**Kick-off: self-adjusting locking pliers**

Pipe fitters, welders and repair shops want pliers that stay clamped when they let go. With today's tools they reset the jaws for every thickness, often with the other hand holding the work. We want locking pliers that find the thickness themselves. We plan 100,000 a year.

**Work**
- Grips mild steel pipe, nuts and sheet, with at least 45 mm opening at the jaw tips.
- Cuts soft steel wire up to 2 mm.

**Grip**
- At least 6.5 kN at the rear of the gripping faces on the highest setting.
- Can be turned down without tools to 1 kN for thin sheet, and keeps its setting in use.
- On one setting, the grip stays within 20% of its mean over the whole opening.

**Hand**
- Locks with one hand, using no more than 350 N at full grip.
- Releases with the same hand, using no more than 100 N at full grip.

**Size and mass**
- No longer than 275 mm closed, to suit tool rolls and pouches.
- No heavier than 550 g.

**Duty and surroundings**
- 25,000 lockings.
- Used among grinding dust and weld spatter. Owners will oil every part of it, and it must not slip when oily.

**Cost**
- Factory cost of no more than 12 euros, assembled.

It mates with nothing but the work.

We are a general hand-tool maker. In house we have machining, assembly, heat treatment, presses, a forge, grinding and surface finishing. Our regular suppliers cover plastics, die and investment castings, sintered parts, springs, fasteners, bar, tube, strip and plating.

---

## What 6.5 kN asks of the linkage

I size for 7.4 kN at the rear teeth, which leaves a margin over the 6.5 kN asked. Those teeth sit 34.7 mm from the jaw pivot. On thin work the toggle's line passes 38 mm from it, so the toggle carries 7.4 × 34.7 / 38 = 6.8 kN. That line lies about 20° off the fixed handle, so 6.8 × cos 20° = 6.4 kN runs along it; I take 6.5 kN. Thin work is the worst case at a given grip, because the toggle's arm is shorter there than on thicker work.

## Finding the thickness

A toggle gives high force only near its straight position. Its rear end must therefore move with the thickness of the work: about 36 mm between shut jaws and 45 mm.

| Way to place the toggle's rear end | At the brief's limits | Verdict |
|---|---|---|
| Screw in the handle's end | 36 turns at 1 mm pitch | Not self-adjusting |
| Slider with a pawl on a toothed rack | The stroke that strains the jaws is estimated at under 1 mm; a 1.5 mm tooth could miss all of it | Grip would be a lottery |
| Slider with tilting plates on a plain rod | Locks anywhere | Chosen |

The plain rod also serves the cost target. It is ground shafting with turned ends, and the plates are blanked, so no rack has to be cut.

Squeezing first closes the jaw. The jaw spring resists with about 9 N when shut, which asks about 6 N of the toggle. The slider spring holds the slider forward with 11 N, so the slider waits. Once the jaws meet the work, the slider runs back.

## Slide, then jam

Each plate has an 8.03 mm hole on an 8 mm rod, with a bearing land 1 mm long. Pushed at a distance e from the rod's axis, a plate jams if friction exceeds 1 / (2e).

- **Sliding:** a ridge in the slider pushes 1.8 mm off axis. The limit is 0.28, so oiled steel slides.
- **Locking:** a cam pushes 9 mm off axis. The limit is 0.06, so even oily steel should jam.

The cam turns with the toggle link and reaches the plates at 8° to the rod. The remaining stroke loads the jaws.

One plate would press on the rod with 6.5 × 9 / 1 = 58.5 kN at each edge of its land. Six plates bring that to about 10 kN each.

## Setting the grip

An M5 thumb screw in the link bears on the cam's tail. Backing it out folds the link and cam further, so the cam bites earlier and more stroke is left for the jaws. A small spring presses on the screw with about 13 N, and the drag keeps the setting. The head is 12 mm across and sits between the open handles, where a thumb reaches it.

## Staying shut, letting go

The knee passes centre until two lugs on the moving handle land on the slider's underside, about 3.7° past straight. The load then holds it there.

Pulling the handles apart against full grip takes a second hand, so a release lever lies in the moving handle. Pressing its tip toward the fixed handle drives a heel against the slider and pries the knee back. The thumb is about 110 mm from the lever's pivot and the heel 19 to 29 mm, a gain of roughly 4 to 6.

## Handles that house the mechanism

The fixed handle must enclose rod, slider and spring. A channel of 2 mm sheet has about 95 mm² of section at the grip. A solid bar 12 × 19 mm has 228 mm², would weigh about 190 g more over 180 mm, and has no room inside. Mass and cost both choose the pressed channel.

The channel is 21.2 mm wide at the grip and narrows to 11.7 mm at the cheeks, which hold the jaws. The rod is fed in from the rear, through a support plate. A horseshoe washer in its groove passes the thrust to that plate, whose ears sit in beads of the handle. The slider spring's end coil surrounds the washer, so it can't fall out.

## Jaws

Both jaws have toothed, hollowed pads 12 mm wide for pipe and nuts. Behind the pads, a blade on the moving jaw closes on a flat anvil on the fixed one to cut wire. The fixed jaw's tang is pinned and brazed between the cheeks. The jaw pivot is drilled after brazing, located from the bite line, so that brazing errors don't open the tips.

## Materials and processes at 100,000 a year

| Pieces | Material | Process | What it asks of the shape |
|---|---|---|---|
| Fixed and moving jaw | 42CrMo4, 50 HRC | Drop forged, teeth milled, flats ground | 5° draft, 0.5 mm stock on ground faces |
| Fixed handle, release lever | C45, 2 and 1.2 mm | Pressed from strip, hardened | One thickness, walls open to the mouth |
| Moving handle | 16MnCr5, 1.5 mm | Pressed, case-hardened | As above |
| Slider, toggle link | 42CrMo4 | Investment cast, bores machined | Walls of at least 1.5 mm |
| Lock plates | 42CrMo4, 54 HRC | Blanked, drilled, honed in stacks | Holes all alike, so that all six bite |
| Cam | 42CrMo4, hardened | Blanked, reamed, lobe milled | Stock on the lobe |
| Guide rod | Hardened shaft steel | Ends turned on ground shafting | Nothing over 8 mm |
| Anchor, support, thrust washer | C45 | Blanked; plate holes drilled | Flat plates |
| Thumb screw, rivets | 23MnB4, zinc plated | Cold headed | Modest heads |
| Five springs | Spring steel | Coiled | Clear of solid |
| Lever tip | PVC | Moulded over the lever | Open groove, to avoid a thick lump |

The other steel pieces are blackened. The jaw pin is bought: ISO 2338, 4 × 10.

The slider spring has 28.8 mm of room at full travel. Its 18 coils of 1.2 mm wire take 21.6 mm when solid.

## Order of assembly

1. Pin and braze fixed jaw, anchor and support into the fixed handle. Drill the pivot, then harden the whole.
2. Rivet cam to slider and link to cam. Fit the screw and its spring, the lock spring, the six plates and the slider spring.
3. Hook the jaw spring to the anchor, lay the slider group in the handle, feed the rod in from the rear and push in the thrust washer.
4. Hook the moving jaw to its spring and rivet it.
5. Rivet the tipped lever and its spring into the moving handle, then rivet that handle to jaw and link.
6. Oil, set the screw, and try it on thin and thick gauges.

## Against the brief

The changes called for below aren't in the model that follows, and hold up its release.

| Target | Verdict |
|---|---|
| 45 mm opening | Met: 50 mm, from 48° of jaw swing at 62 mm |
| 275 mm closed | Met: about 251 mm, jaw tip to lever tip |
| 550 g | Missed: about 610 g estimated |
| 6.5 kN grip | Missed on part of the opening: sized for 7.4 kN where the grip is most, which leaves about 3 kN where it is least; to be tested. At which thickness must the buyer have 6.5 kN? |
| 1 kN on thin sheet | Estimated to go below this as drawn, but only to about 1.3 kN with the new heel pivot. The cam's back stop must then let the screw further in; to be tested |
| Grip within 20% on one setting | Missed: about 25% either way up to 30 mm, then rising steeply; the new heel pivot brings about 40% over the whole opening at best. What spread will the buyer take? |
| 350 N to lock | Estimated 275 N; to be tested, as is one hand's reach round the open handles, which stand 78° apart as drawn and about 93° with the jaws 45 mm open. If the hand falls short, the slider must start further back, so that the knee folds less |
| 100 N to release | Estimated 60 to 90 N; to be tested |
| No slip when oily | Friction limit 0.06 by geometry, 0.08 with worst sizes. Lands of 1.3 mm would put that at 0.08 × 1.3 = 0.1, which is about what oily steel gives; those of 1 mm take 1.3 times the load on their edges. To be tested |
| 2 mm wire | Missed in one squeeze: under 1 mm of stroke at the toggle moves the blade less than 1 × 32 / 38 = 0.84 mm. The slider needs a catch that holds it while the blade goes through, unless the buyer will take several squeezes |
| Grinding dust, weld spatter | Not shown: the fixed handle is open below the rod, on which the plates have 0.03 mm of play. To be tried with both; if the plates stick, the rod needs a cover |
| Setting stays put; 25,000 lockings; pipe, nuts and sheet | To be tested |
| 12 euros | Not costed; suppliers' prices and our own shop times must be added up before release |

**Weak spots still open**
- **Thick work:** the straight rod and fixed pivots leave more stroke on thick work. At a middle setting I estimate 6.9 kN at 40 mm and 9.3 kN at 45 mm, which is over the 7.4 kN I size for. The user must turn the screw in about one turn at 45 mm. Forcing the tool shut on 50 mm could bend the fixed handle. The heel pivot must move toward the jaw tips, to take stroke from thick work. How far has to be worked out; thin work will load the toggle more. The heel swings on an arc while the slider runs straight, so some spread stays: at best I estimate 3 kN on the thickness gripped least when the most is 7.4 kN, or (7.4 − 3) / (7.4 + 3) = 42% either way.
- **Screw range:** nothing but the hand limits the screw outward. It needs a stop where the thickness gripped most, up to 50 mm, gets 7.4 kN, to be found by test. Giving 6.5 kN to the thickness gripped least would take others past 10 kN, and the hand past 275 × 10 / 7.4 = 370 N. Inward, the cam's back stop ends its useful way 1.65 turns from the setting drawn.
- **Contact pressure:** the lobe is 4 mm wide with an 8 mm radius, so it meets the first plate at 0.418 × √(6500 × 206,000 / (4 × 8)) = 2.7 GPa. The plates' bores are also highly loaded. Wear here decides the life test; if the lobe fails, the cam must be wider or its lobe flatter; if the bores do, more plates must share the load.
- **Mass:** the hardened lock, cast slider and 2 mm frame cost the extra 60 g. Deeper recesses in the jaws and openings in the moving handle must save that; what they can spare at the top grip has to be worked out.

design.py (build123d, millimetres) builds the pieces and their assembly, and ends with product, the parts list, where each made piece names the folder of its shop programs.

FILE: design.py
"""Self-adjusting locking pliers. Each piece is drawn flat in XY, with its thickness along Z.

The toggle bears on a sprung slider, which runs back along a plain rod once the jaws meet the work. The slider carries a stack
of lock plates, cocked on the rod; pushed near the rod's axis, they slide. At a set angle of the link the cam's lobe meets their
tails, and they jam wherever they stand. The rest of the stroke strains jaws and frame and takes the knee past centre.
"""
from functools import cache
from math import acos, atan2, degrees, hypot, radians, tan

from build123d import *


# An outline is a list of corners, (x, y) or (x, y, radius).
# Jaws: drawn shut, about the jaw pivot
jaw_t, moving_t, pad_t, anvil_t, lug_t = 7.5, 7.2, 12, 5.5, 3  # thicknesses
forged_draft, forged_r, stock = 5, 2, 0.5  # stock: on the faces that are ground
bite = -3  # the line on which the jaws meet
tip_x, pad_end, cutter_end = -62, -32, -18
first_tooth, tooth_pitch = -55, 2.9
tooth_roots = [1.2, 1.9, 2.9, 4.1, 5, 5.3, 4.6, 2.8]  # from the bite line
pad_corners = [(tip_x - 0.2, -2, 2.8), (tip_x, 6.3, 2.8), (-44, 12.8, 20), (pad_end, 11.6, 7), (pad_end, -2, 2.8)]  # from the bite line
boss_r, boss_room, tang_x = 7.5, 8.1, -21.2  # the tang lies in the handle's round back and reaches over the moving jaw's boss
fixed_jaw_corners = [(tip_x + 1, bite - 1, 2.6), (-boss_room, bite - 1, 2.6), (-boss_room, boss_room, 8), (2.6, boss_room, 2.5), (2.6, 12.6, 2.5),
                     (-19.7, 20.2, 1), (-20.4, 23.3, 2.5), (-38, 18.8, 45), (tip_x + 1.5, 4, 3)]
anvil_h = 7.5
heel_pivot = (-21.2, -42.3)
moving_jaw_corners = [(tip_x + 1, bite + 1, 2.6), (tip_x + 2, -10.3, 3), (-31, -28, 14), (-29.3, -50.6, 7.5), (-16.5, -50.6, 8), (1.2, -17, 20),
                      (11.2, boss_r, 7.4), (-boss_r, boss_r, 7.4), (-boss_r, bite + 1)]
blade_angle, blade_land = 30, 0.3  # the wire cutter
panel_at, panel_size, panel_depth = (-24, -19.8), (15, 6), 0.4
spring_lug_corners = [(-9, -27.1), (12.6, -27.1, 3.1), (-3, -13)]  # its round end lies about the eye, so the spring's hook swings freely
spring_eye, eye_d = (4.5, -24), 2.5

# Fixed handle: about the jaw pivot, x along the guide rod
wall, braze_gap = 2, 0.1
cheek_half, grip_half, grip_r = jaw_t / 2 + braze_gap + wall, 10.6, 10
back_y, edge_y, handle_end = 8, -11, 178.5
fixed_back = [(-28, 19.2), (-20, 18.9), (-7, 17.4), (12, 14.8), (32, 11), (44, 8.9), (56, back_y), (188, back_y)]
fixed_width = [(-28, cheek_half), (12, cheek_half), (44, grip_half), (188, grip_half)]
fixed_side = [(-24.3, 22), (-18.2, -17.6, 12), (-7, -21, 14), (30, -11.7, 30), (43, -11.2, 8), (50.5, -14.2, 8), (58, edge_y, 8), (168.5, edge_y, 4), (handle_end, back_y - 3), (handle_end, 22)]
grip_y, grip_depth = -1, 0.45
grip_corners = [(47.5, 12), (54.5, grip_y - 0.3, 10), (190, grip_y - 0.3), (190, 12)]
roof_y = back_y - wall - grip_depth
dimples, first_dimple, dimple_pitch, dimple_angle, dimple_r, dimple_depth = 12, 64.5, 7.8, 22, 4.5, 0.6
dent_at, dent_d = (-16.3, 0.3), 5.4
pin_d, pin_length = 4, 10  # ISO 2338 m6 in reamed holes
plate_t, ear_depth, ear_play, bead_w = 3, 1.5, 0.3, 6.5
anchor_x, anchor_ears = 49, (-11.5, -8.3)  # the ears' lower and upper edges
anchor_top, hook_web = 2.2, 1.5  # the jaw spring hooks over its top edge into a hole
support_x, support_ears, support_foot = 157.5, (-9.2, -4.6), -18

# Guide rod: it goes in from the rear; a horseshoe in its groove, which the slider spring's end coil rings in, passes its thrust to the support
rod_d, rod_y, rod_end_play = 8, -9, 0.3
spigot_d, anchor_hole, bore_d, rod_chamfer = 5, 5.2, 8.2, 0.5
groove_d, washer_d, washer_t, washer_play = 5.5, 10.8, 2, 0.1

# Lock plates: about the rod's axis, x across, y toward the handle's back. Pushed at their tails they hold at a friction of 0.08 or more
lock_plates, lock_t, lock_land, lock_hole = 6, 2.5, 1, 8.03  # the hole is countersunk on both sides, and its land bites
lock_half, lock_top, lock_shoulder, tail_w, lock_tail = 6.3, 12.4, -4, 7.6, -10.2
lock_cock = degrees((lock_hole - rod_d) / lock_land)

# Slider: about the cam's pivot
cam_pivot = (51.8, -21)
slider_t, slider_rear, slider_deck = 16, 25.6, 18.4
slider_front, bore_y = anchor_x + plate_t - cam_pivot[0], rod_y - cam_pivot[1]
rib_t, rib_foot, back_play, seat_d, seat_h = 7, 19.2, 0.4, 10.8, 4  # its rib bears on the handle's back, and its seat centres the spring
slider_top = back_y - wall - back_play - cam_pivot[1]
pocket_x, pocket_play = (5.5, 22), 0.2
ridge_drop, ridge_h = 1.8, 1  # the pocket's front wall steps back from below the rod's axis, so the plates can tilt under load
ridge_y = bore_y - ridge_drop
lock_spring_y, lock_spring_floor, lock_spring_hole = 22.3, 26.7, 3.2
slider_corners = [(slider_front, 7.7), (-8.6, 0.4, 5.6), (-1, -7.4, 5.6), (slider_rear, 0.8, 0.8), (slider_rear, slider_deck), (slider_front, slider_deck)]
slot_w, slider_slot = 4.4, ((11, 9.9), -40, -35)

# Cam: about its pivot, x away from the link. Its lobe meets the plates at bite_angle to the rod, the throw above the pivot
cam_t, cam_arm, cam_r = 4, 14.7, 7.4
lobe_r, throw, bite_angle = 8, 3, 8
lobe_at = Vector(pocket_x[0] + (ridge_y - throw) * tan(radians(lock_cock)) - lobe_r, throw).rotate(Axis.Z, -bite_angle)
tail_at, tail_r = (-0.5, -7.8), 3.2
cam_corners = [(-15, 6.2, 10), (-21.6, 3.2, 0.8), (-17.6, -6.8, 4.5), (-3.7, -3.6, 1.5), (tail_at[0] - tail_r, tail_at[1]), (tail_at[0] + tail_r, tail_at[1]), (5.2, -0.4), (0, cam_r)]
fold_play = 6  # the cam's square nose meets the fork's floor this far off the screw, so their joint never folds backwards

# Toggle link: about its pivot on the cam, x away from the moving handle
link_length, link_t, link_h, eye_r, fork_t = 37.2, 5, 7.2, 5.6, 10
screw_y, boss_x = -12.6, (-5, 0.2)  # the screw's tip bears on the cam's tail and sets how soon the cam bites
fork_corners = [(-10.5, 6.2, 6), (-10.5, -4.2, 3), (boss_x[0], -5.2, 2), (boss_x[0], screw_y), (boss_x[1], screw_y), (boss_x[1], -6.5, 2), (5.2, -3.5, 4.5), (5.2, 6.2, 5.5)]
fork_slot = ((-5.7, -7.5), 40, 16)
screw_d, screw_pitch, screw_length, knob_d, knob_h = 5, 0.8, 17.5, 12, 3.5  # ISO metric thread M5

# Moving handle and release lever: about the heel pivot, x along the handle
knee_pivot, lever_pivot = (25.8, 10.5), (74.3, 4.9)
moving_wall, moving_r, moving_mouth = 1.5, 4.5, 24
ear_half, pinch_half, wide_half, tail_half = moving_t / 2 + 0.3 + moving_wall, link_t / 2 + 0.3 + moving_wall, 8, 7
moving_back = [(-12, -9.4), (0, -9), (12, -8), (24, -8.4), (36, -9.3), (52, -5.6), (70, -2.5), (84, -2.5), (104, -3.1), (122, -4.5), (140, -7), (156, -10.4), (174, -15.4)]
moving_width = [(-12, ear_half), (12, ear_half), (16, pinch_half), (36, pinch_half), (44, wide_half), (60, wide_half), (64, tail_half), (174, tail_half)]  # the pinch at the knee runs right round the back
floor_start = 10
moving_side = [(-8.6, -8.3, 8), (floor_start, -8.3), (floor_start, -20), (165, -20), (167.8, -9.8, 1), (146, -3, 150), (116, 4.2, 150), (86.5, 7.6, 3),
               (84.3, 19.4, 1), (78.8, 17.4, 1), (79.5, 9, 1.2), (50, 11.7, 60), (25, 17.6, 14), (-8.6, 5.6, 8)]
moving_grip = [(70, -4), (73, -0.7, 4), (106, -1.3, 200), (142, -5, 200), (176, -13.8), (176, -20), (70, -20)]
moving_grip_depth = 0.25
# Two lugs, joggled out to the slider's width, land on it and stop the knee past centre
joggle_at, joggle_slant, joggle_step, joggle_run, joggle_length = (76, 10.3), 12, 1, 2.4, 15
lever_t, lever_half, heel_half, lever_r = 1.2, 5.2, 2.9, 3.5
lever_back = [(62, 4.4), (70, 1), (76, -0.2), (84, -0.2), (104, -1.2), (122, -2.95), (140, -4.9), (156, -7.4), (170, -10.4), (184, -14.4), (200, -20)]
lever_width = [(62, lever_half), (88, lever_half), (98, heel_half), (104, heel_half), (118, lever_half), (200, lever_half)]
lever_side = [(66, -25), (66, 6.5, 2), (71, 9, 5), (99.3, 6.5, 1), (98.3, 14, 1), (95.8, 14.2, 0.8), (93, 21.7, 1.2), (103.4, 23.5, 1.5), (105.3, 15.8, 10), (117, 6.6, 14),
              (146, 3, 120), (174, -3.6, 60), (194.5, -14.2, 1), (193, -25)]
nose_slot = 4.4  # the upturned nose stops on the handle's floor, and is slotted for the spring's leg
tip_place = Pos(173.5, -7.3) * Rot(Z=-22)
tip_length, tip_mouth, tip_nose, tip_skin, tip_r = 25, 10.6, 7, 1.5, 2.6
tip_floor, tip_hollow = 0.6, 4.6
burr = 0.1  # the tip takes in the lever's trimmed edge

# Rivets: hole, grip, head across, head high
rivet_play = 0.1
jaw_rivet = (7, 2 * cheek_half, 10, 2.6)
heel_rivet = (6, 2 * ear_half, 10, 2.6)
knee_rivet = (6, 2 * pinch_half, 10, 2.6)
lever_rivet = (4, 2 * tail_half, 7.5, 2)
cam_rivet = (6, slider_t, 9, 1.2)
link_rivet = (5.5, fork_t, 8, 1.2)

# Coil springs: wire, outside diameter, active coils, free length
slider_spring = (1.2, 13.5, 16, 96)
screw_spring = (0.7, 8, 2, 9.5)  # its drag keeps the screw's setting
jaw_spring = (0.6, 5.6, 25, 24.4)  # pulls the jaw open
lock_spring = (0.3, 3, 8, 11)  # keeps the lock plates cocked on the rod

# Lever spring: coiled round the lever's rivet, it lays the lever on the handle's floor
lever_wire, lever_coil_r, lever_coils, lever_pitch = 0.7, 2.7, 4, 0.8
front_leg, front_fall, rear_leg, rear_fall = 9.9, 20, 10, 5

height, handle_slope, jaw_opening, cam_angle = 244, -12.5, 33, 38

jaw_shut, jaw_widest, slider_travel, lock_travel, lever_lift = -jaw_opening, 15, 51.3, 1.15, 28
cam_bites = bite_angle + handle_slope - cam_angle
cam_locked = {jaw_shut: -50.2, 0: -51}  # by the jaw's angle


def turned(point, angle):
    return Vector(point).rotate(Axis.Z, angle)


def heading(way):
    return degrees(atan2(way.Y, way.X))


# Pivots of the toggle: B at the jaw's heel, C the knee, E on the cam, D on the slider
B, D = turned(heel_pivot, jaw_opening), turned(cam_pivot, handle_slope)
E = D - turned((cam_arm, 0), cam_angle)
crank, span = hypot(*knee_pivot), (E - B).length
C = B + turned((crank, 0), heading(E - B) - degrees(acos((crank**2 + span**2 - link_length**2) / (2 * crank * span))))
handle_angle, link_angle = heading(C - B) - heading(Vector(knee_pivot)), heading(E - C)
knob_x = turned(Vector(tail_at) + (cam_arm, 0), cam_angle - link_angle).X - tail_r - screw_length
spring_start, lock_spring_start = cam_pivot[0] + slider_rear, pocket_x[0] + lock_plates * lock_t - (lock_spring_y - ridge_y) * tan(radians(lock_cock))
jaw_hook, anchor_hook = turned(spring_eye, jaw_opening), turned((anchor_x, anchor_top - hook_web), handle_slope)
fitted = {slider_spring: support_x - spring_start, screw_spring: boss_x[0] - knob_x, jaw_spring: (anchor_hook - jaw_hook).length,
          lock_spring: lock_spring_floor - lock_spring_start}
through = 15
ON_XY, HANGING = (Align.CENTER, Align.CENTER, Align.MIN), (Align.CENTER, Align.MAX, Align.CENTER)


def outline(corners):
    with BuildSketch() as sketch:
        Polygon([c[:2] for c in corners], align=None)
        for x, y, radius in (c for c in corners if len(c) > 2):
            fillet(sketch.vertices().sort_by_distance((x, y))[0], radius)
    return sketch.sketch


def along(rows, x):
    """The smooth curve through rows (x, y), at x."""
    i = max(k for k in range(len(rows) - 1) if rows[k][0] <= x or k == 0)
    rates = [(b[1] - a[1]) / (b[0] - a[0]) for a, b in zip(rows, rows[1:])]
    slopes = [rates[0], *(2 * p * q / (p + q) if p * q > 0 else 0 for p, q in zip(rates, rates[1:])), rates[-1]]
    (x0, y0), (x1, y1) = rows[i:i + 2]
    t = (x - x0) / (x1 - x0)
    return y0 + (y1 - y0) * t * t * (3 - 2 * t) + (x1 - x0) * t * (1 - t) * (slopes[i] * (1 - t) - slopes[i + 1] * t)


def trough(back, width, corner, mouth, step, inset=0):
    """A channel's outside as a solid, from its back to y = mouth; inset by the wall, the room inside it."""
    way, sections = 1 if mouth > back[0][1] else -1, []
    for x in range(back[0][0], back[-1][0] + 1, step):
        lean = [hypot(1, along(rows, x + 0.5) - along(rows, x - 0.5)) for rows in (back, width)]
        y, half, rim = along(back, x) + way * inset * lean[0], along(width, x) - inset * lean[1], mouth + way * inset
        section = Face(Wire.make_polygon([(x, rim, -half), (x, y, -half), (x, y, half), (x, rim, half)]))
        sections.append(section.fillet_2d(min(corner - inset, half - 0.5), section.vertices().group_by(Axis.Y)[0 if way > 0 else -1]).outer_wire())
    return Solid.make_loft(sections)


def joggles(inset=0):
    """What the moving handle gains where its lugs are joggled out."""
    rise, z = inset * tan(atan2(joggle_step, joggle_run) / 2), tail_half - inset
    with BuildPart() as part:
        with BuildSketch(Plane(joggle_at, x_dir=turned((0, 1), joggle_slant), z_dir=turned((-1, 0), joggle_slant)).offset(-inset)):
            add(outline([(rise - joggle_run / joggle_step, z - 1), (moving_mouth, z - 1), (moving_mouth, z + joggle_step), (rise + joggle_run, z + joggle_step, 3.5 - inset)]))
        extrude(amount=2 * inset - joggle_length)
        split(bisect_by=Plane.XZ.offset(-moving_mouth - inset))
        mirror(about=Plane.XY)
    return part.part


def forged(corners, thickness):
    """An outline with draft and round edges on both sides of the parting."""
    with BuildPart() as part:
        extrude(outline(corners), thickness / 2)
        draft(part.faces().sort_by(Axis.Z)[1:-1], Plane.XY, forged_draft)
        fillet(part.edges().group_by(Axis.Z)[-1], forged_r)
        mirror(about=Plane.XY)
    return part.part


def flats(start, thickness):
    """What is ground off both sides of a jaw, from x = start rearward."""
    with BuildPart() as part:
        with Locations((start, 0, thickness / 2)):
            Box(50, 60, 2 * stock, align=(Align.MIN, Align.CENTER, Align.MIN))
        mirror(about=Plane.XY)
    return part.part


def sunk(at, size, floor):
    """A forged recess in both faces."""
    with BuildPart() as part:
        with BuildSketch(Plane.XY.offset(floor)), Locations(at):
            RectangleRounded(*size, 1)
        extrude(amount=3, taper=-20)
        mirror(about=Plane.XY)
    return part.part


def tooth_pad(side):
    """side: 1 for the fixed jaw, -1 for the moving one."""
    return [(x, bite + side * y, r) for x, y, r in pad_corners[::-side]]


def teeth(side):
    """What is cut from a jaw's gripping face: the stock beyond the bite line, and vee grooves of 90 degrees."""
    with BuildPart() as part:
        with BuildSketch():
            with Locations((-boss_r, bite - side * 2)):
                Rectangle(-tip_x, 4, align=(Align.MAX, Align.CENTER))
            with Locations([(first_tooth + k * tooth_pitch, bite + side * (root - 6)) for k, root in enumerate(tooth_roots)]):
                RegularPolygon(6, 4)
        extrude(amount=pad_t, both=True)
    return part.part


def fixed_jaw_forging():
    with BuildPart() as part:
        add(forged(fixed_jaw_corners, jaw_t + 2 * stock))
        add(sunk((pad_end + 4, bite + 2), (14, 2 * anvil_h - 4), anvil_t / 2), mode=Mode.SUBTRACT)
        add(forged(tooth_pad(1), pad_t + 2 * stock))
    return part.part


def make_fixed_jaw():
    with BuildPart() as part:
        add(fixed_jaw_forging())
        add([teeth(1), flats(tip_x - 1, pad_t), flats(tang_x, jaw_t)], mode=Mode.SUBTRACT)
        with Locations(turned(dent_at, handle_slope)):
            Hole(pin_d / 2)
    return part.part


def make_jaw_pin():
    with BuildPart() as part:
        Cylinder(pin_d / 2, pin_length, align=ON_XY)
        chamfer(part.edges().filter_by(GeomType.CIRCLE), 0.4)
    return part.part


def moving_jaw_forging():
    with BuildPart() as part:
        add(forged(moving_jaw_corners, moving_t))
        add(sunk(panel_at, panel_size, moving_t / 2 - panel_depth), mode=Mode.SUBTRACT)
        add(forged(tooth_pad(-1), pad_t + 2 * stock))
        extrude(outline(spring_lug_corners), lug_t / 2, both=True, taper=forged_draft)
    return part.part


def make_moving_jaw():
    with BuildPart() as part:
        add(moving_jaw_forging())
        add([teeth(-1), flats(tip_x - 1, pad_t)], mode=Mode.SUBTRACT)
        with BuildSketch(Plane.YZ.offset(pad_end)):  # the wire cutter's two bevels
            Polygon((bite, blade_land / 2), (bite - 12, blade_land / 2 + 12 * tan(radians(blade_angle))), (bite, pad_t), align=None)
            mirror(about=Plane.XZ)
        extrude(amount=cutter_end - pad_end, mode=Mode.SUBTRACT)
        for at, size in ((0, 0), jaw_rivet), (heel_pivot, heel_rivet):
            with Locations(at):
                Hole(size[0] / 2, through)
        with Locations(spring_eye):
            Hole(eye_d / 2)
    return part.part


def fixed_handle_form(inset=0):
    """The channel with its sunk grip panel and dimples."""
    shape = (fixed_back, fixed_width, grip_r, -26, 6)
    dimple = Vector(0, back_y - grip_r, grip_half - grip_r) + Vector(0, 0, grip_r - grip_depth - dimple_depth + dimple_r).rotate(Axis.X, -dimple_angle)
    with BuildPart() as panel:
        extrude(outline(grip_corners), through, both=True)
        with BuildSketch(Plane.YZ), Locations((grip_y - grip_half + inset, 0)):  # its lower edge slopes at 45 degrees
            RegularPolygon(2 * (grip_half - inset), 4)
        extrude(amount=handle_end + 10, mode=Mode.SUBTRACT)
        add(trough(*shape, inset + grip_depth), mode=Mode.SUBTRACT)
    with BuildPart() as part:
        add(trough(*shape, inset))
        add(panel.part, mode=Mode.SUBTRACT)
        with Locations([(first_dimple + k * dimple_pitch, dimple.Y, side * dimple.Z) for k in range(dimples) for side in (1, -1)]):
            Sphere(dimple_r + inset, rotation=(90, 0, 0), mode=Mode.SUBTRACT)
    return part.part


def fixed_handle_outside():
    with BuildPart() as beads:
        for x, (_, top) in (anchor_x, anchor_ears), (support_x, support_ears):
            with Locations((x + plate_t / 2, top + wall)):
                Box(bead_w, top + wall + 26, 2 * (grip_half + ear_depth), align=HANGING)
        fillet([e for e in beads.edges() if e.center().Y > -25], 1.8)
    return fixed_handle_form() + beads.part


def fixed_handle_room():
    with BuildPart() as part:
        add(fixed_handle_form(wall))
        for x, (_, top) in (anchor_x, anchor_ears), (support_x, support_ears):  # pockets for the plates' ears
            with Locations((x + plate_t / 2 - ear_play / 2, top)):
                Box(plate_t + ear_play, top + 28, 2 * (grip_half - wall + ear_depth), align=HANGING)
    return part.part


def make_fixed_handle():
    with BuildPart() as part:
        add(fixed_handle_outside())
        add(fixed_handle_room(), mode=Mode.SUBTRACT)
        extrude(outline(fixed_side), through, both=True, mode=Mode.INTERSECT)
        Hole(jaw_rivet[0] / 2, through)
        with Locations(Pos(*dent_at, cheek_half), Pos(*dent_at, -cheek_half) * Rot(X=180)):
            CounterSinkHole(pin_d / 2, dent_d / 2, wall + 1, 90)
    return part.part


def moving_handle_form(inset=0):
    return trough(moving_back, moving_width, moving_r, moving_mouth, 2, inset)


def moving_handle_outside():
    with BuildPart() as part:
        add(moving_handle_form())
        add(extrude(outline(moving_grip), through, both=True, mode=Mode.PRIVATE) - moving_handle_form(moving_grip_depth), mode=Mode.SUBTRACT)
        add(joggles())
    return part.part


def moving_handle_room():
    return moving_handle_form(moving_wall) + joggles(moving_wall)


def make_moving_handle():
    with BuildPart() as part:
        add(moving_handle_outside())
        add(moving_handle_room(), mode=Mode.SUBTRACT)
        extrude(outline(moving_side), through, both=True, mode=Mode.INTERSECT)
        with Locations((floor_start, 0)):  # the floor is cut away for the jaw's heel
            Box(30, 40, 2 * (ear_half - moving_wall) + 0.1, align=(Align.MAX, Align.CENTER, Align.CENTER), mode=Mode.SUBTRACT)
        for at, size in ((0, 0), heel_rivet), (knee_pivot, knee_rivet), (lever_pivot, lever_rivet):
            with Locations(at):
                Hole(size[0] / 2, through)
    return part.part


def lever_form(inset=0):
    return trough(lever_back, lever_width, lever_r, 26, 2, inset)


@cache
def make_release_lever(proud=0):
    with BuildPart() as part:
        add(lever_form())
        add(lever_form(lever_t), mode=Mode.SUBTRACT)
        with BuildSketch():
            add(outline(lever_side))
            if proud:
                offset(amount=proud)
        extrude(amount=through, both=True, mode=Mode.INTERSECT)
        with Locations(lever_pivot):
            Hole(lever_rivet[0] / 2, through)
            Box(through, through, nose_slot, align=(Align.MAX, Align.CENTER, Align.CENTER), mode=Mode.SUBTRACT)
    return part.part

def tip_outside():
    with BuildPart() as part:
        extrude(outline([(0, -tip_mouth / 2), (tip_length, -tip_nose / 2, 3.2), (tip_length, tip_nose / 2, 3.2), (0, tip_mouth / 2)]), lever_half + tip_skin, both=True)
        fillet([e for e in part.edges().filter_by(Plane.XY) if e.center().X > 1], tip_r)
        with BuildSketch(Plane.YZ):  # it follows the lever's channel
            add(outline([(tip_floor, -tip_hollow / 2, 1.5), (tip_mouth, -tip_hollow / 2 - 0.5), (tip_mouth, tip_hollow / 2 + 0.5), (tip_floor, tip_hollow / 2, 1.5)]))
        extrude(amount=tip_length, mode=Mode.SUBTRACT)
    return part.part


def make_red_tip():
    with BuildPart() as part:
        add(tip_outside())
        add(tip_place.inverse() * make_release_lever(burr), mode=Mode.SUBTRACT)
    return part.part


def slot(corner, length, depth):
    """The cam's room in a casting, from its inner corner outward."""
    with BuildPart() as part:
        with Locations((corner[0] + length / 2, corner[1] + depth / 2)):
            Box(abs(length), abs(depth), slot_w)
        fillet(part.edges(), 0.5)
    return part.part


def mirrored(right):
    return right + [(-x, *rest) for x, *rest in right[::-1]]

def lock_corners(play=0, top=lock_top):
    return mirrored([(tail_w / 2 + play, lock_tail - play, 1.3), (lock_half + play, lock_shoulder - play, 3), (lock_half + play, top, 5)])


def make_lock_plate():
    with BuildPart() as part:
        extrude(outline(lock_corners()), lock_t / 2, both=True)
        Hole(lock_hole / 2)
        chamfer(part.edges().filter_by(lambda e: e.is_closed), (lock_t - lock_land) / 2)
    return part.part


def slider_pocket():
    """The lock plates' room, open toward the handle's back."""
    with BuildPart() as part:
        extrude(Pos(pocket_x[0], bore_y) * Rot(Y=90) * outline(lock_corners(pocket_play, 40)), pocket_x[1] - pocket_x[0], dir=(1, 0, 0))
        fillet(part.edges().group_by(Axis.X)[-1], 0.5)
        with Locations((pocket_x[0], ridge_y)):
            Box(ridge_h, 35, 2 * (lock_half + pocket_play), align=(Align.MAX, Align.MIN, Align.CENTER))
    return part.part


def slider_casting():
    with BuildPart() as part:
        with BuildSketch(Plane.YZ.offset(pocket_x[1])) as rib:
            with Locations((slider_deck, 0)):
                Rectangle(slider_top - slider_deck, rib_t, align=(Align.MIN, Align.CENTER))
            fillet(rib.vertices().group_by(Axis.X)[-1], rib_t / 2 - 0.5)
        extrude(amount=slider_rear + seat_h - pocket_x[1])
        with Locations((slider_rear, rib_foot)):  # room for the spring
            Box(through, through, through, align=(Align.MIN, Align.MAX, Align.CENTER), mode=Mode.SUBTRACT)
        extrude(outline(slider_corners), slider_t / 2, both=True)
        with BuildSketch(Plane.YZ.offset(slider_rear)), Locations((bore_y, 0)):
            Circle(seat_d / 2)
        extrude(amount=seat_h)
        add([slider_pocket(), slot(*slider_slot)], mode=Mode.SUBTRACT)
    return part.part


def make_slider():
    with BuildPart() as part:
        add(slider_casting())
        Hole(cam_rivet[0] / 2)
        with Locations(Plane.YZ * Pos(bore_y, 0)):
            Hole(bore_d / 2)
        with Locations(Plane.YZ.offset(pocket_x[1]) * Pos(lock_spring_y, 0)):
            Hole(lock_spring_hole / 2, lock_spring_floor - pocket_x[1])
        with Locations(Plane.YZ.offset(lock_spring_floor) * Pos(lock_spring_y, 0)):
            Cone(lock_spring_hole / 2, 0, 0.3 * lock_spring_hole, align=ON_XY, mode=Mode.SUBTRACT)
    return part.part


def cam_outline():
    with BuildSketch() as sketch:
        with Locations(lobe_at):
            Circle(lobe_r)
        Circle(cam_r, mode=Mode.INTERSECT)
        with Locations((-cam_r, -cam_r)):
            Rectangle(2 * cam_r, 2 * cam_r, mode=Mode.SUBTRACT)
        add(outline(cam_corners))
        with Locations(tail_at):
            Circle(tail_r)
    return sketch.sketch


def make_cam():
    with BuildPart() as part:
        extrude(cam_outline(), cam_t / 2, both=True)
        for at, size in ((0, 0), cam_rivet), ((-cam_arm, 0), link_rivet):
            with Locations(at):
                Hole(size[0] / 2, through)
    return part.part


def link_casting():
    with BuildPart() as part:
        with BuildSketch() as bar:
            Rectangle(link_length, link_h, align=(Align.MAX, Align.CENTER))
            with Locations((-link_length, 0)):
                Circle(eye_r)
            fillet(bar.vertices().filter_by_position(Axis.X, 1 - link_length, -1), 8)
        extrude(amount=link_t / 2, both=True)
        extrude(outline(fork_corners), fork_t / 2, both=True)
        with BuildSketch(Plane.YZ.offset(boss_x[0])), Locations((screw_y, 0)):
            Circle(fork_t / 2)
        extrude(amount=boss_x[1] - boss_x[0])
        add(slot(*fork_slot), mode=Mode.SUBTRACT)
    return part.part


def make_toggle_link():
    with BuildPart() as part:
        add(link_casting())
        for at, size in ((0, 0), link_rivet), ((-link_length, 0), knee_rivet):
            with Locations(at):
                Hole(size[0] / 2, through)
        with Locations(Plane.YZ * Pos(screw_y, 0)):
            Hole(screw_d / 2)
    return part.part


def make_thumb_screw():
    with BuildPart() as part:
        Cylinder(knob_d / 2, knob_h, align=(Align.CENTER, Align.CENTER, Align.MAX))
        fillet(part.edges().filter_by(GeomType.CIRCLE), 0.5)
        Cylinder(screw_d / 2, screw_length, align=ON_XY)
        chamfer(part.edges().sort_by(Axis.Z)[-1], 0.4)
    return part.part


rod_start, rod_shoulder, rod_end = anchor_x - 1, anchor_x + plate_t + rod_end_play, support_x + plate_t + 1
groove_x = (support_x - washer_t, support_x + washer_play)


def make_guide_rod():
    with BuildPart() as part:
        with BuildSketch(Plane.YZ.offset(rod_start)):
            Circle(spigot_d / 2)
        extrude(amount=rod_shoulder - rod_start)
        with BuildSketch(Plane.YZ.offset(rod_shoulder)):
            Circle(rod_d / 2)
        extrude(amount=rod_end - rod_shoulder)
        rims = part.edges().filter_by(GeomType.CIRCLE)
        chamfer([e for e in rims if e.radius > spigot_d / 2 or e.center().X < anchor_x], rod_chamfer)
        with BuildSketch(Plane.YZ.offset(groove_x[0])):
            Circle(rod_d)
            Circle(groove_d / 2, mode=Mode.SUBTRACT)
        extrude(amount=groove_x[1] - groove_x[0], mode=Mode.SUBTRACT)
    return part.part


def washer_outline():
    with BuildSketch() as sketch:
        Circle(washer_d / 2)
        with Locations((0, washer_d / 2)):
            SlotCenterToCenter(washer_d, groove_d + washer_play, rotation=90, mode=Mode.SUBTRACT)
        fillet(sketch.vertices().group_by(Axis.Y)[-1], 0.8)
    return sketch.sketch


def make_thrust_washer():
    with BuildPart() as part:
        extrude(washer_outline(), washer_t)
    return part.part


def plate_corners(ears, foot, top, top_r):
    """A plate across the channel, about the rod's axis: x across, y toward the handle's back."""
    half, ear = grip_half - wall - grip_depth - braze_gap, grip_half - wall + ear_depth - braze_gap
    low, high = ears[0] - rod_y, ears[1] - rod_y
    return mirrored([(6, foot - rod_y, 1.5), (half - 0.5, low), (ear, low), (ear, high), (half, high), (half, top - rod_y, top_r)])


anchor_corners = plate_corners(anchor_ears, rod_y - rod_d / 2, anchor_top, 4.5)
support_corners = plate_corners(support_ears, support_foot, roof_y - braze_gap, grip_r - wall - grip_depth)
anchor_holes, support_holes = [(0, anchor_hole), (anchor_top - hook_web - eye_d / 2 - rod_y, eye_d)], [(0, bore_d)]


def plate(corners, holes):
    with BuildPart() as part:
        extrude(outline(corners), plate_t)
        for y, d in holes:
            with Locations((0, y)):
                Hole(d / 2)
    return part.part


def make_front_anchor():
    return plate(anchor_corners, anchor_holes)


def make_rear_support():
    return plate(support_corners, support_holes)


def rivet(hole, grip, head_d, head_h):
    """As set, with two like heads: domed if they are high, else flat."""
    shank = (hole - rivet_play) / 2
    with BuildPart() as part:
        with BuildSketch(Plane.XZ):
            with BuildLine():
                rim, crown = (head_d / 2, grip / 2 + 0.4), (0, grip / 2 + head_h)
                Polyline(crown, (0, 0), (shank, 0), (shank, grip / 2), (head_d / 2, grip / 2), rim)
                if head_h > head_d / 5:
                    TangentArc(crown, rim, tangent=(1, 0))
                else:
                    FilletPolyline(crown, (head_d / 2, crown[1]), rim, radius=0.5)
            make_face()
        revolve(axis=Axis.Z)
        mirror(about=Plane.XY)
    return part.part


def make_jaw_rivet():
    return rivet(*jaw_rivet)


def make_heel_rivet():
    return rivet(*heel_rivet)


def make_knee_rivet():
    return rivet(*knee_rivet)


def make_lever_rivet():
    return rivet(*lever_rivet)


def make_cam_rivet():
    return rivet(*cam_rivet)


def make_link_rivet():
    return rivet(*link_rivet)


def coil(spring):
    wire, outer = spring[:2]
    with BuildPart() as part:
        Cylinder(outer / 2, fitted[spring], align=ON_XY)
        Hole(outer / 2 - wire)
    return part.part


def make_slider_spring():
    return coil(slider_spring)


def make_screw_spring():
    return coil(screw_spring)


def make_lock_spring():
    return coil(lock_spring)


jaw_spring_place = Pos(jaw_hook) * Rot(Z=heading(anchor_hook - jaw_hook)) * Rot(Y=90)


def make_jaw_spring():
    with BuildPart() as part:
        add(coil(jaw_spring))
        Box(lug_t + 0.2, through, 2 * jaw_spring[1], mode=Mode.SUBTRACT)  # one hook straddles the jaw's lug, the other stops at the anchor's face
        split(bisect_by=Plane(jaw_spring_place.inverse() * Pos(anchor_hook) * Rot(Z=handle_slope) * Rot(Y=90)), keep=Keep.BOTTOM)
    return part.part


lever_wind = 360 * lever_coils - front_fall - rear_fall
lever_rise = lever_pitch * lever_wind / 360
front_tip = turned((-front_leg, -lever_coil_r, -lever_rise / 2), front_fall)
rear_tip = turned((rear_leg, -lever_coil_r, lever_rise / 2), -rear_fall)


def make_lever_spring():
    with BuildPart() as part:
        with BuildLine() as path:
            turns = Helix(lever_pitch, lever_rise, lever_coil_r, (0, 0, -lever_rise / 2), mode=Mode.PRIVATE).rotate(Axis.Z, front_fall - 90)
            add(turns)
            Line(front_tip, turns @ 0)
            Line(turns @ 1, rear_tip)
        with BuildSketch(Plane(front_tip, z_dir=turned((1, 0), front_fall))):
            Circle(lever_wire / 2)
        sweep(path=path.line)
    return part.part


if __name__ == "__main__":
    upright = Location((0, 0, height), (90, 0, 0))
    frame = upright * Rot(Z=handle_slope)
    jaw = upright * Rot(Z=jaw_opening)
    handle = upright * Pos(B) * Rot(Z=handle_angle)
    lever = handle * Pos(lever_pivot)
    slider = frame * Pos(cam_pivot)
    cam = upright * Pos(D) * Rot(Z=cam_angle)
    link = upright * Pos(E) * Rot(Z=link_angle)
    lengthwise = Rot(Y=90)
    screw = link * Pos(knob_x, screw_y) * lengthwise
    locks = [slider * Pos(pocket_x[0] + (k + 0.5) * lock_t - ridge_drop * tan(radians(lock_cock)), bore_y) * Rot(Z=lock_cock) * lengthwise for k in range(lock_plates)]
    assembly = Compound(children=[
        frame * make_fixed_handle(),  # Fixed handle-1
        upright * make_fixed_jaw(),  # Fixed jaw-1
        frame * Pos(*dent_at, -pin_length / 2) * make_jaw_pin(),  # Jaw pin-1
        jaw * make_moving_jaw(),  # Moving jaw-1
        handle * make_moving_handle(),  # Moving handle-1
        handle * make_release_lever(),  # Release lever-1
        handle * tip_place * make_red_tip(),  # Red tip-1
        slider * make_slider(),  # Slider-1
        *[place * make_lock_plate() for place in locks],  # Lock plate
        cam * make_cam(),  # Cam-1
        link * make_toggle_link(),  # Toggle link-1
        screw * make_thumb_screw(),  # Thumb screw-1
        frame * Pos(0, rod_y) * make_guide_rod(),  # Guide rod-1
        frame * Pos(groove_x[0], rod_y) * lengthwise * make_thrust_washer(),  # Thrust washer-1
        frame * Pos(anchor_x, rod_y) * lengthwise * make_front_anchor(),  # Front anchor-1
        frame * Pos(support_x, rod_y) * lengthwise * make_rear_support(),  # Rear support-1
        frame * Pos(spring_start, rod_y) * lengthwise * make_slider_spring(),  # Slider spring-1
        screw * make_screw_spring(),  # Screw spring-1
        slider * Pos(lock_spring_start, lock_spring_y) * lengthwise * make_lock_spring(),  # Lock spring-1
        upright * jaw_spring_place * make_jaw_spring(),  # Jaw spring-1
        lever * make_lever_spring(),  # Lever spring-1
        frame * make_jaw_rivet(),  # Jaw rivet-1
        handle * make_heel_rivet(),  # Heel rivet-1
        handle * Pos(knee_pivot) * make_knee_rivet(),  # Knee rivet-1
        lever * make_lever_rivet(),  # Lever rivet-1
        slider * make_cam_rivet(),  # Cam rivet-1
        link * make_link_rivet(),  # Link rivet-1
    ])

    def at(place, point=(0, 0)):
        return tuple((place * Pos(point)).position)

    def way(place, x, y):
        return tuple(Vector(at(place, (x, y))) - at(place))

    def made(name, material, finish="blackened steel", **more):
        return {name: {"folder": name.lower().replace(" ", "_"), "material": material, "finish": finish, **more}}

    def hinge(name, on, moves, place, **more):
        return {"name": name, "type": "hinge", "on": on, "moves": moves, "at": at(place), "axis": front, **more}

    def stop(joint, value, *between):
        return {"joint": joint, "at": value, "between": between}

    def put(name, source=None, travel=30):
        return {"put": [name], "from": source, "travel": travel} if source else {"put": [name]}

    front, rear, below = (0, -1, 0), way(frame, 1, 0), way(frame, 0, -1)
    alloy, carbon, cased = "alloy steel 42CrMo4", "steel C45", "case-hardening steel 16MnCr5"
    grip_force, rear_tooth = 7400, first_tooth + (len(tooth_roots) - 1) * tooth_pitch
    screw_out, screw_in = (round(360 * way / screw_pitch) for way in (fitted[screw_spring] - screw_length, -screw_y * radians(fold_play)))
    plates = [f"Lock plate-{k + 1}" for k in range(lock_plates)]
    shut = {"jaw": jaw_shut, "fold": 0}
    product = {
        "name": "Self-adjusting locking pliers",
        "yearly": 100000,
        "stands": False,
        "pieces": {
            **made("Fixed handle", carbon), **made("Moving handle", cased), **made("Release lever", carbon),
            **made("Fixed jaw", alloy), **made("Moving jaw", alloy), **made("Slider", alloy), **made("Lock plate", alloy), **made("Cam", alloy),
            **made("Toggle link", alloy, threads=[{"male": False, "d": screw_d, "pitch": screw_pitch, "from": (boss_x[0], screw_y, 0), "to": (boss_x[1], screw_y, 0)}]),
            **made("Thumb screw", "bolt steel 23MnB4", "zinc steel", threads=[{"male": True, "d": screw_d, "pitch": screw_pitch, "from": (0, 0, 1.2), "to": (0, 0, screw_length)}]),
            **made("Guide rod", "hardened shaft steel"), **made("Thrust washer", carbon), **made("Front anchor", carbon), **made("Rear support", carbon),
            **made("Red tip", "PVC", "#e8182c plastic"), "Jaw pin": {"bought": f"ISO2338 {pin_d}x{pin_length}", "material": "steel", "finish": "blackened steel"},
            **{k: v for n in ("Slider", "Screw", "Lock", "Jaw", "Lever") for k, v in made(n + " spring", "spring steel").items()},
            **{k: v for n in ("Jaw", "Heel", "Knee", "Lever", "Cam", "Link") for k, v in made(n + " rivet", "bolt steel 23MnB4", "zinc steel", set=True).items()},
        },
        "bodies": {
            "frame": ["Fixed handle-1"], "jaw": ["Moving jaw-1"], "slider": ["Slider-1", "Cam rivet-1", "Slider spring-1", "Lock spring-1"], "plates": plates, "cam": ["Cam-1"],
            "link": ["Toggle link-1", "Link rivet-1", "Screw spring-1"], "screw": ["Thumb screw-1"],
            "handle": ["Moving handle-1", "Heel rivet-1", "Knee rivet-1", "Lever rivet-1", "Lever spring-1"], "lever": ["Release lever-1", "Red tip-1"],
        },
        "joins": [
            *[[name, "Fixed handle-1", "braze"] for name in ("Fixed jaw-1", "Front anchor-1", "Rear support-1")],
            ["Red tip-1", "Release lever-1", "overmould"], ["Jaw pin-1", "Fixed jaw-1", "press"],
            ["Jaw rivet-1", "Fixed handle-1", "stake"], ["Cam rivet-1", "Slider-1", "stake"], ["Link rivet-1", "Toggle link-1", "stake"],
            *[[name, "Moving handle-1", "stake"] for name in ("Heel rivet-1", "Knee rivet-1", "Lever rivet-1")],
        ],
        "joints": [
            hinge("jaw", "frame", "jaw", frame, range=[jaw_shut, jaw_widest], holds_by="hand", after={"size": 0, "fold": 0}),
            # The slider's way ends where the toggle is straight; the range is that on the thickest work
            {"name": "size", "type": "slide", "on": "frame", "moves": "slider", "at": at(slider, (0, bore_y)), "axis": rear,
             "range": [0, slider_travel], "after": {"jaw": jaw_widest, "fold": 0}},
            {"name": "lock", "type": "slide", "on": "slider", "moves": "plates", "at": at(slider, (sum(pocket_x) / 2, bore_y)), "axis": rear, "range": [0, lock_travel]},
            hinge("cam", "slider", "cam", cam, range=[cam_locked[0], 0], after={"jaw": 0, "fold": 0}, holds_by="hand"),
            # The link's thrust keeps the cam's tail on the screw; that end moves 3.6 degrees with each turn of the screw
            hinge("fold", "cam", "link", link, range=[-fold_play, 0], after={"jaw": 0, "size": 0}, holds_by="hand"),
            hinge("squeeze", "jaw", "handle", handle),
            hinge("release", "handle", "lever", lever, range=[0, lever_lift]),
            {"name": "preset", "type": "screw", "on": "link", "moves": "screw", "at": at(screw), "axis": way(link, 1, 0), "pitch": screw_pitch, "range": [screw_out, screw_in],
             "comes_out": True, "after": {"jaw": 0, "size": 0, "fold": -fold_play}, "holds_by": ["Screw spring-1", "Thumb screw-1"]},
        ],
        "stops": [
            stop("jaw", jaw_shut, "Moving jaw-1", "Fixed jaw-1"), stop("jaw", jaw_widest, "Moving handle-1", "Toggle link-1"),
            stop("size", 0, "Slider-1", "Front anchor-1"), stop("lock", 0, plates[0], "Slider-1"), stop("lock", lock_travel, plates[-1], "Slider-1"),
            stop("cam", cam_locked[0], "Moving handle-1", "Slider-1"),
            stop("fold", 0, "Thumb screw-1", "Cam-1"), stop("fold", -fold_play, "Toggle link-1", "Cam-1"),
            stop("release", lever_lift, "Release lever-1", "Moving handle-1"),
        ],
        "loops": [{"between": ["handle", "link"], "at": at(handle, knee_pivot), "axis": front}],
        "followers": [{"joint": "lock", "between": [plates[0], "Cam-1"], "toward": -1}],
        "springs": [
            {"copy": "Slider spring-1", "from": ["slider", at(frame, (spring_start, rod_y))], "to": ["frame", at(frame, (support_x, rod_y))]},
            {"copy": "Screw spring-1", "from": ["screw", at(screw)], "to": ["link", at(link, (boss_x[0], screw_y))]},
            {"copy": "Lock spring-1", "from": ["plates", at(slider, (lock_spring_start, lock_spring_y))], "to": ["slider", at(slider, (lock_spring_floor, lock_spring_y))]},
            {"copy": "Jaw spring-1", "from": ["jaw", at(upright, jaw_hook)], "to": ["frame", at(upright, anchor_hook)]},
            {"copy": "Lever spring-1", "from": ["handle", at(lever, front_tip)], "to": ["lever", at(lever, rear_tip)]},
        ],
        "order": [
            {"group": "body", "steps": [put("Fixed handle-1"), put("Fixed jaw-1", way(frame, -1, 0)), put("Jaw pin-1", front), put("Front anchor-1", below), put("Rear support-1", below)]},
            {"group": "lock", "steps": [
                put("Slider-1"), put("Cam-1", below), put("Cam rivet-1", front), put("Toggle link-1", way(link, -1, 0)), put("Link rivet-1", front),
                put("Screw spring-1", way(link, -1, 0)), put("Thumb screw-1", way(link, -1, 0)), put("Lock spring-1", way(frame, -1, 0)),
                *[put(name, way(locks[0], 0, 1)) for name in plates[::-1]], put("Slider spring-1", rear)]},
            {"group": "tipped lever", "steps": [put("Release lever-1"), put("Red tip-1", way(handle * tip_place, 1, 0))]},
            {"group": "grip", "steps": [put("@tipped lever"), put("Moving handle-1", way(handle, 0, -1)), put("Lever spring-1", way(handle, 0, 1)), put("Lever rivet-1", front)]},
            put("@body"), put("Jaw spring-1", way(frame, -1, -1), 40), put("@lock", below, 40), put("Guide rod-1", rear, 140), put("Thrust washer-1", below),
            put("Moving jaw-1", below, 40), put("Jaw rivet-1", front),
            put("@grip", way(handle, 1, 0), 50), put("Heel rivet-1", front), put("Knee rivet-1", front),
        ],
        "spec": {"grams": 550, "loads": [
            {"on": "Fixed jaw-1", "newtons": grip_force, "way": (0, 0, 1), "at": at(upright, (rear_tooth, bite + 2))},
            {"on": "Moving jaw-1", "newtons": grip_force, "way": way(jaw, 0, -1), "at": at(jaw, (rear_tooth, bite - 2))}]},
        "show": [
            {"move": {**shut, "size": 0}, "seconds": 1.4},  # the jaws close
            {"move": {**shut, "cam": cam_bites}, "seconds": 1},  # the slider runs back until the lobe meets the plates
            {"move": {**shut, "cam": cam_locked[jaw_shut]}, "seconds": 0.8},  # the jaws squeeze, and the knee snaps past centre
            {"move": {**shut, "cam": cam_locked[jaw_shut] + 4, "release": lever_lift - 1}, "seconds": 0.8},  # the lever pries it back
            {"move": {**shut, "size": 0, "release": 0}, "seconds": 1},  # the springs open the tool
            {"move": {"jaw": 0, "size": 0, "fold": 0}, "seconds": 1},
        ],
    }
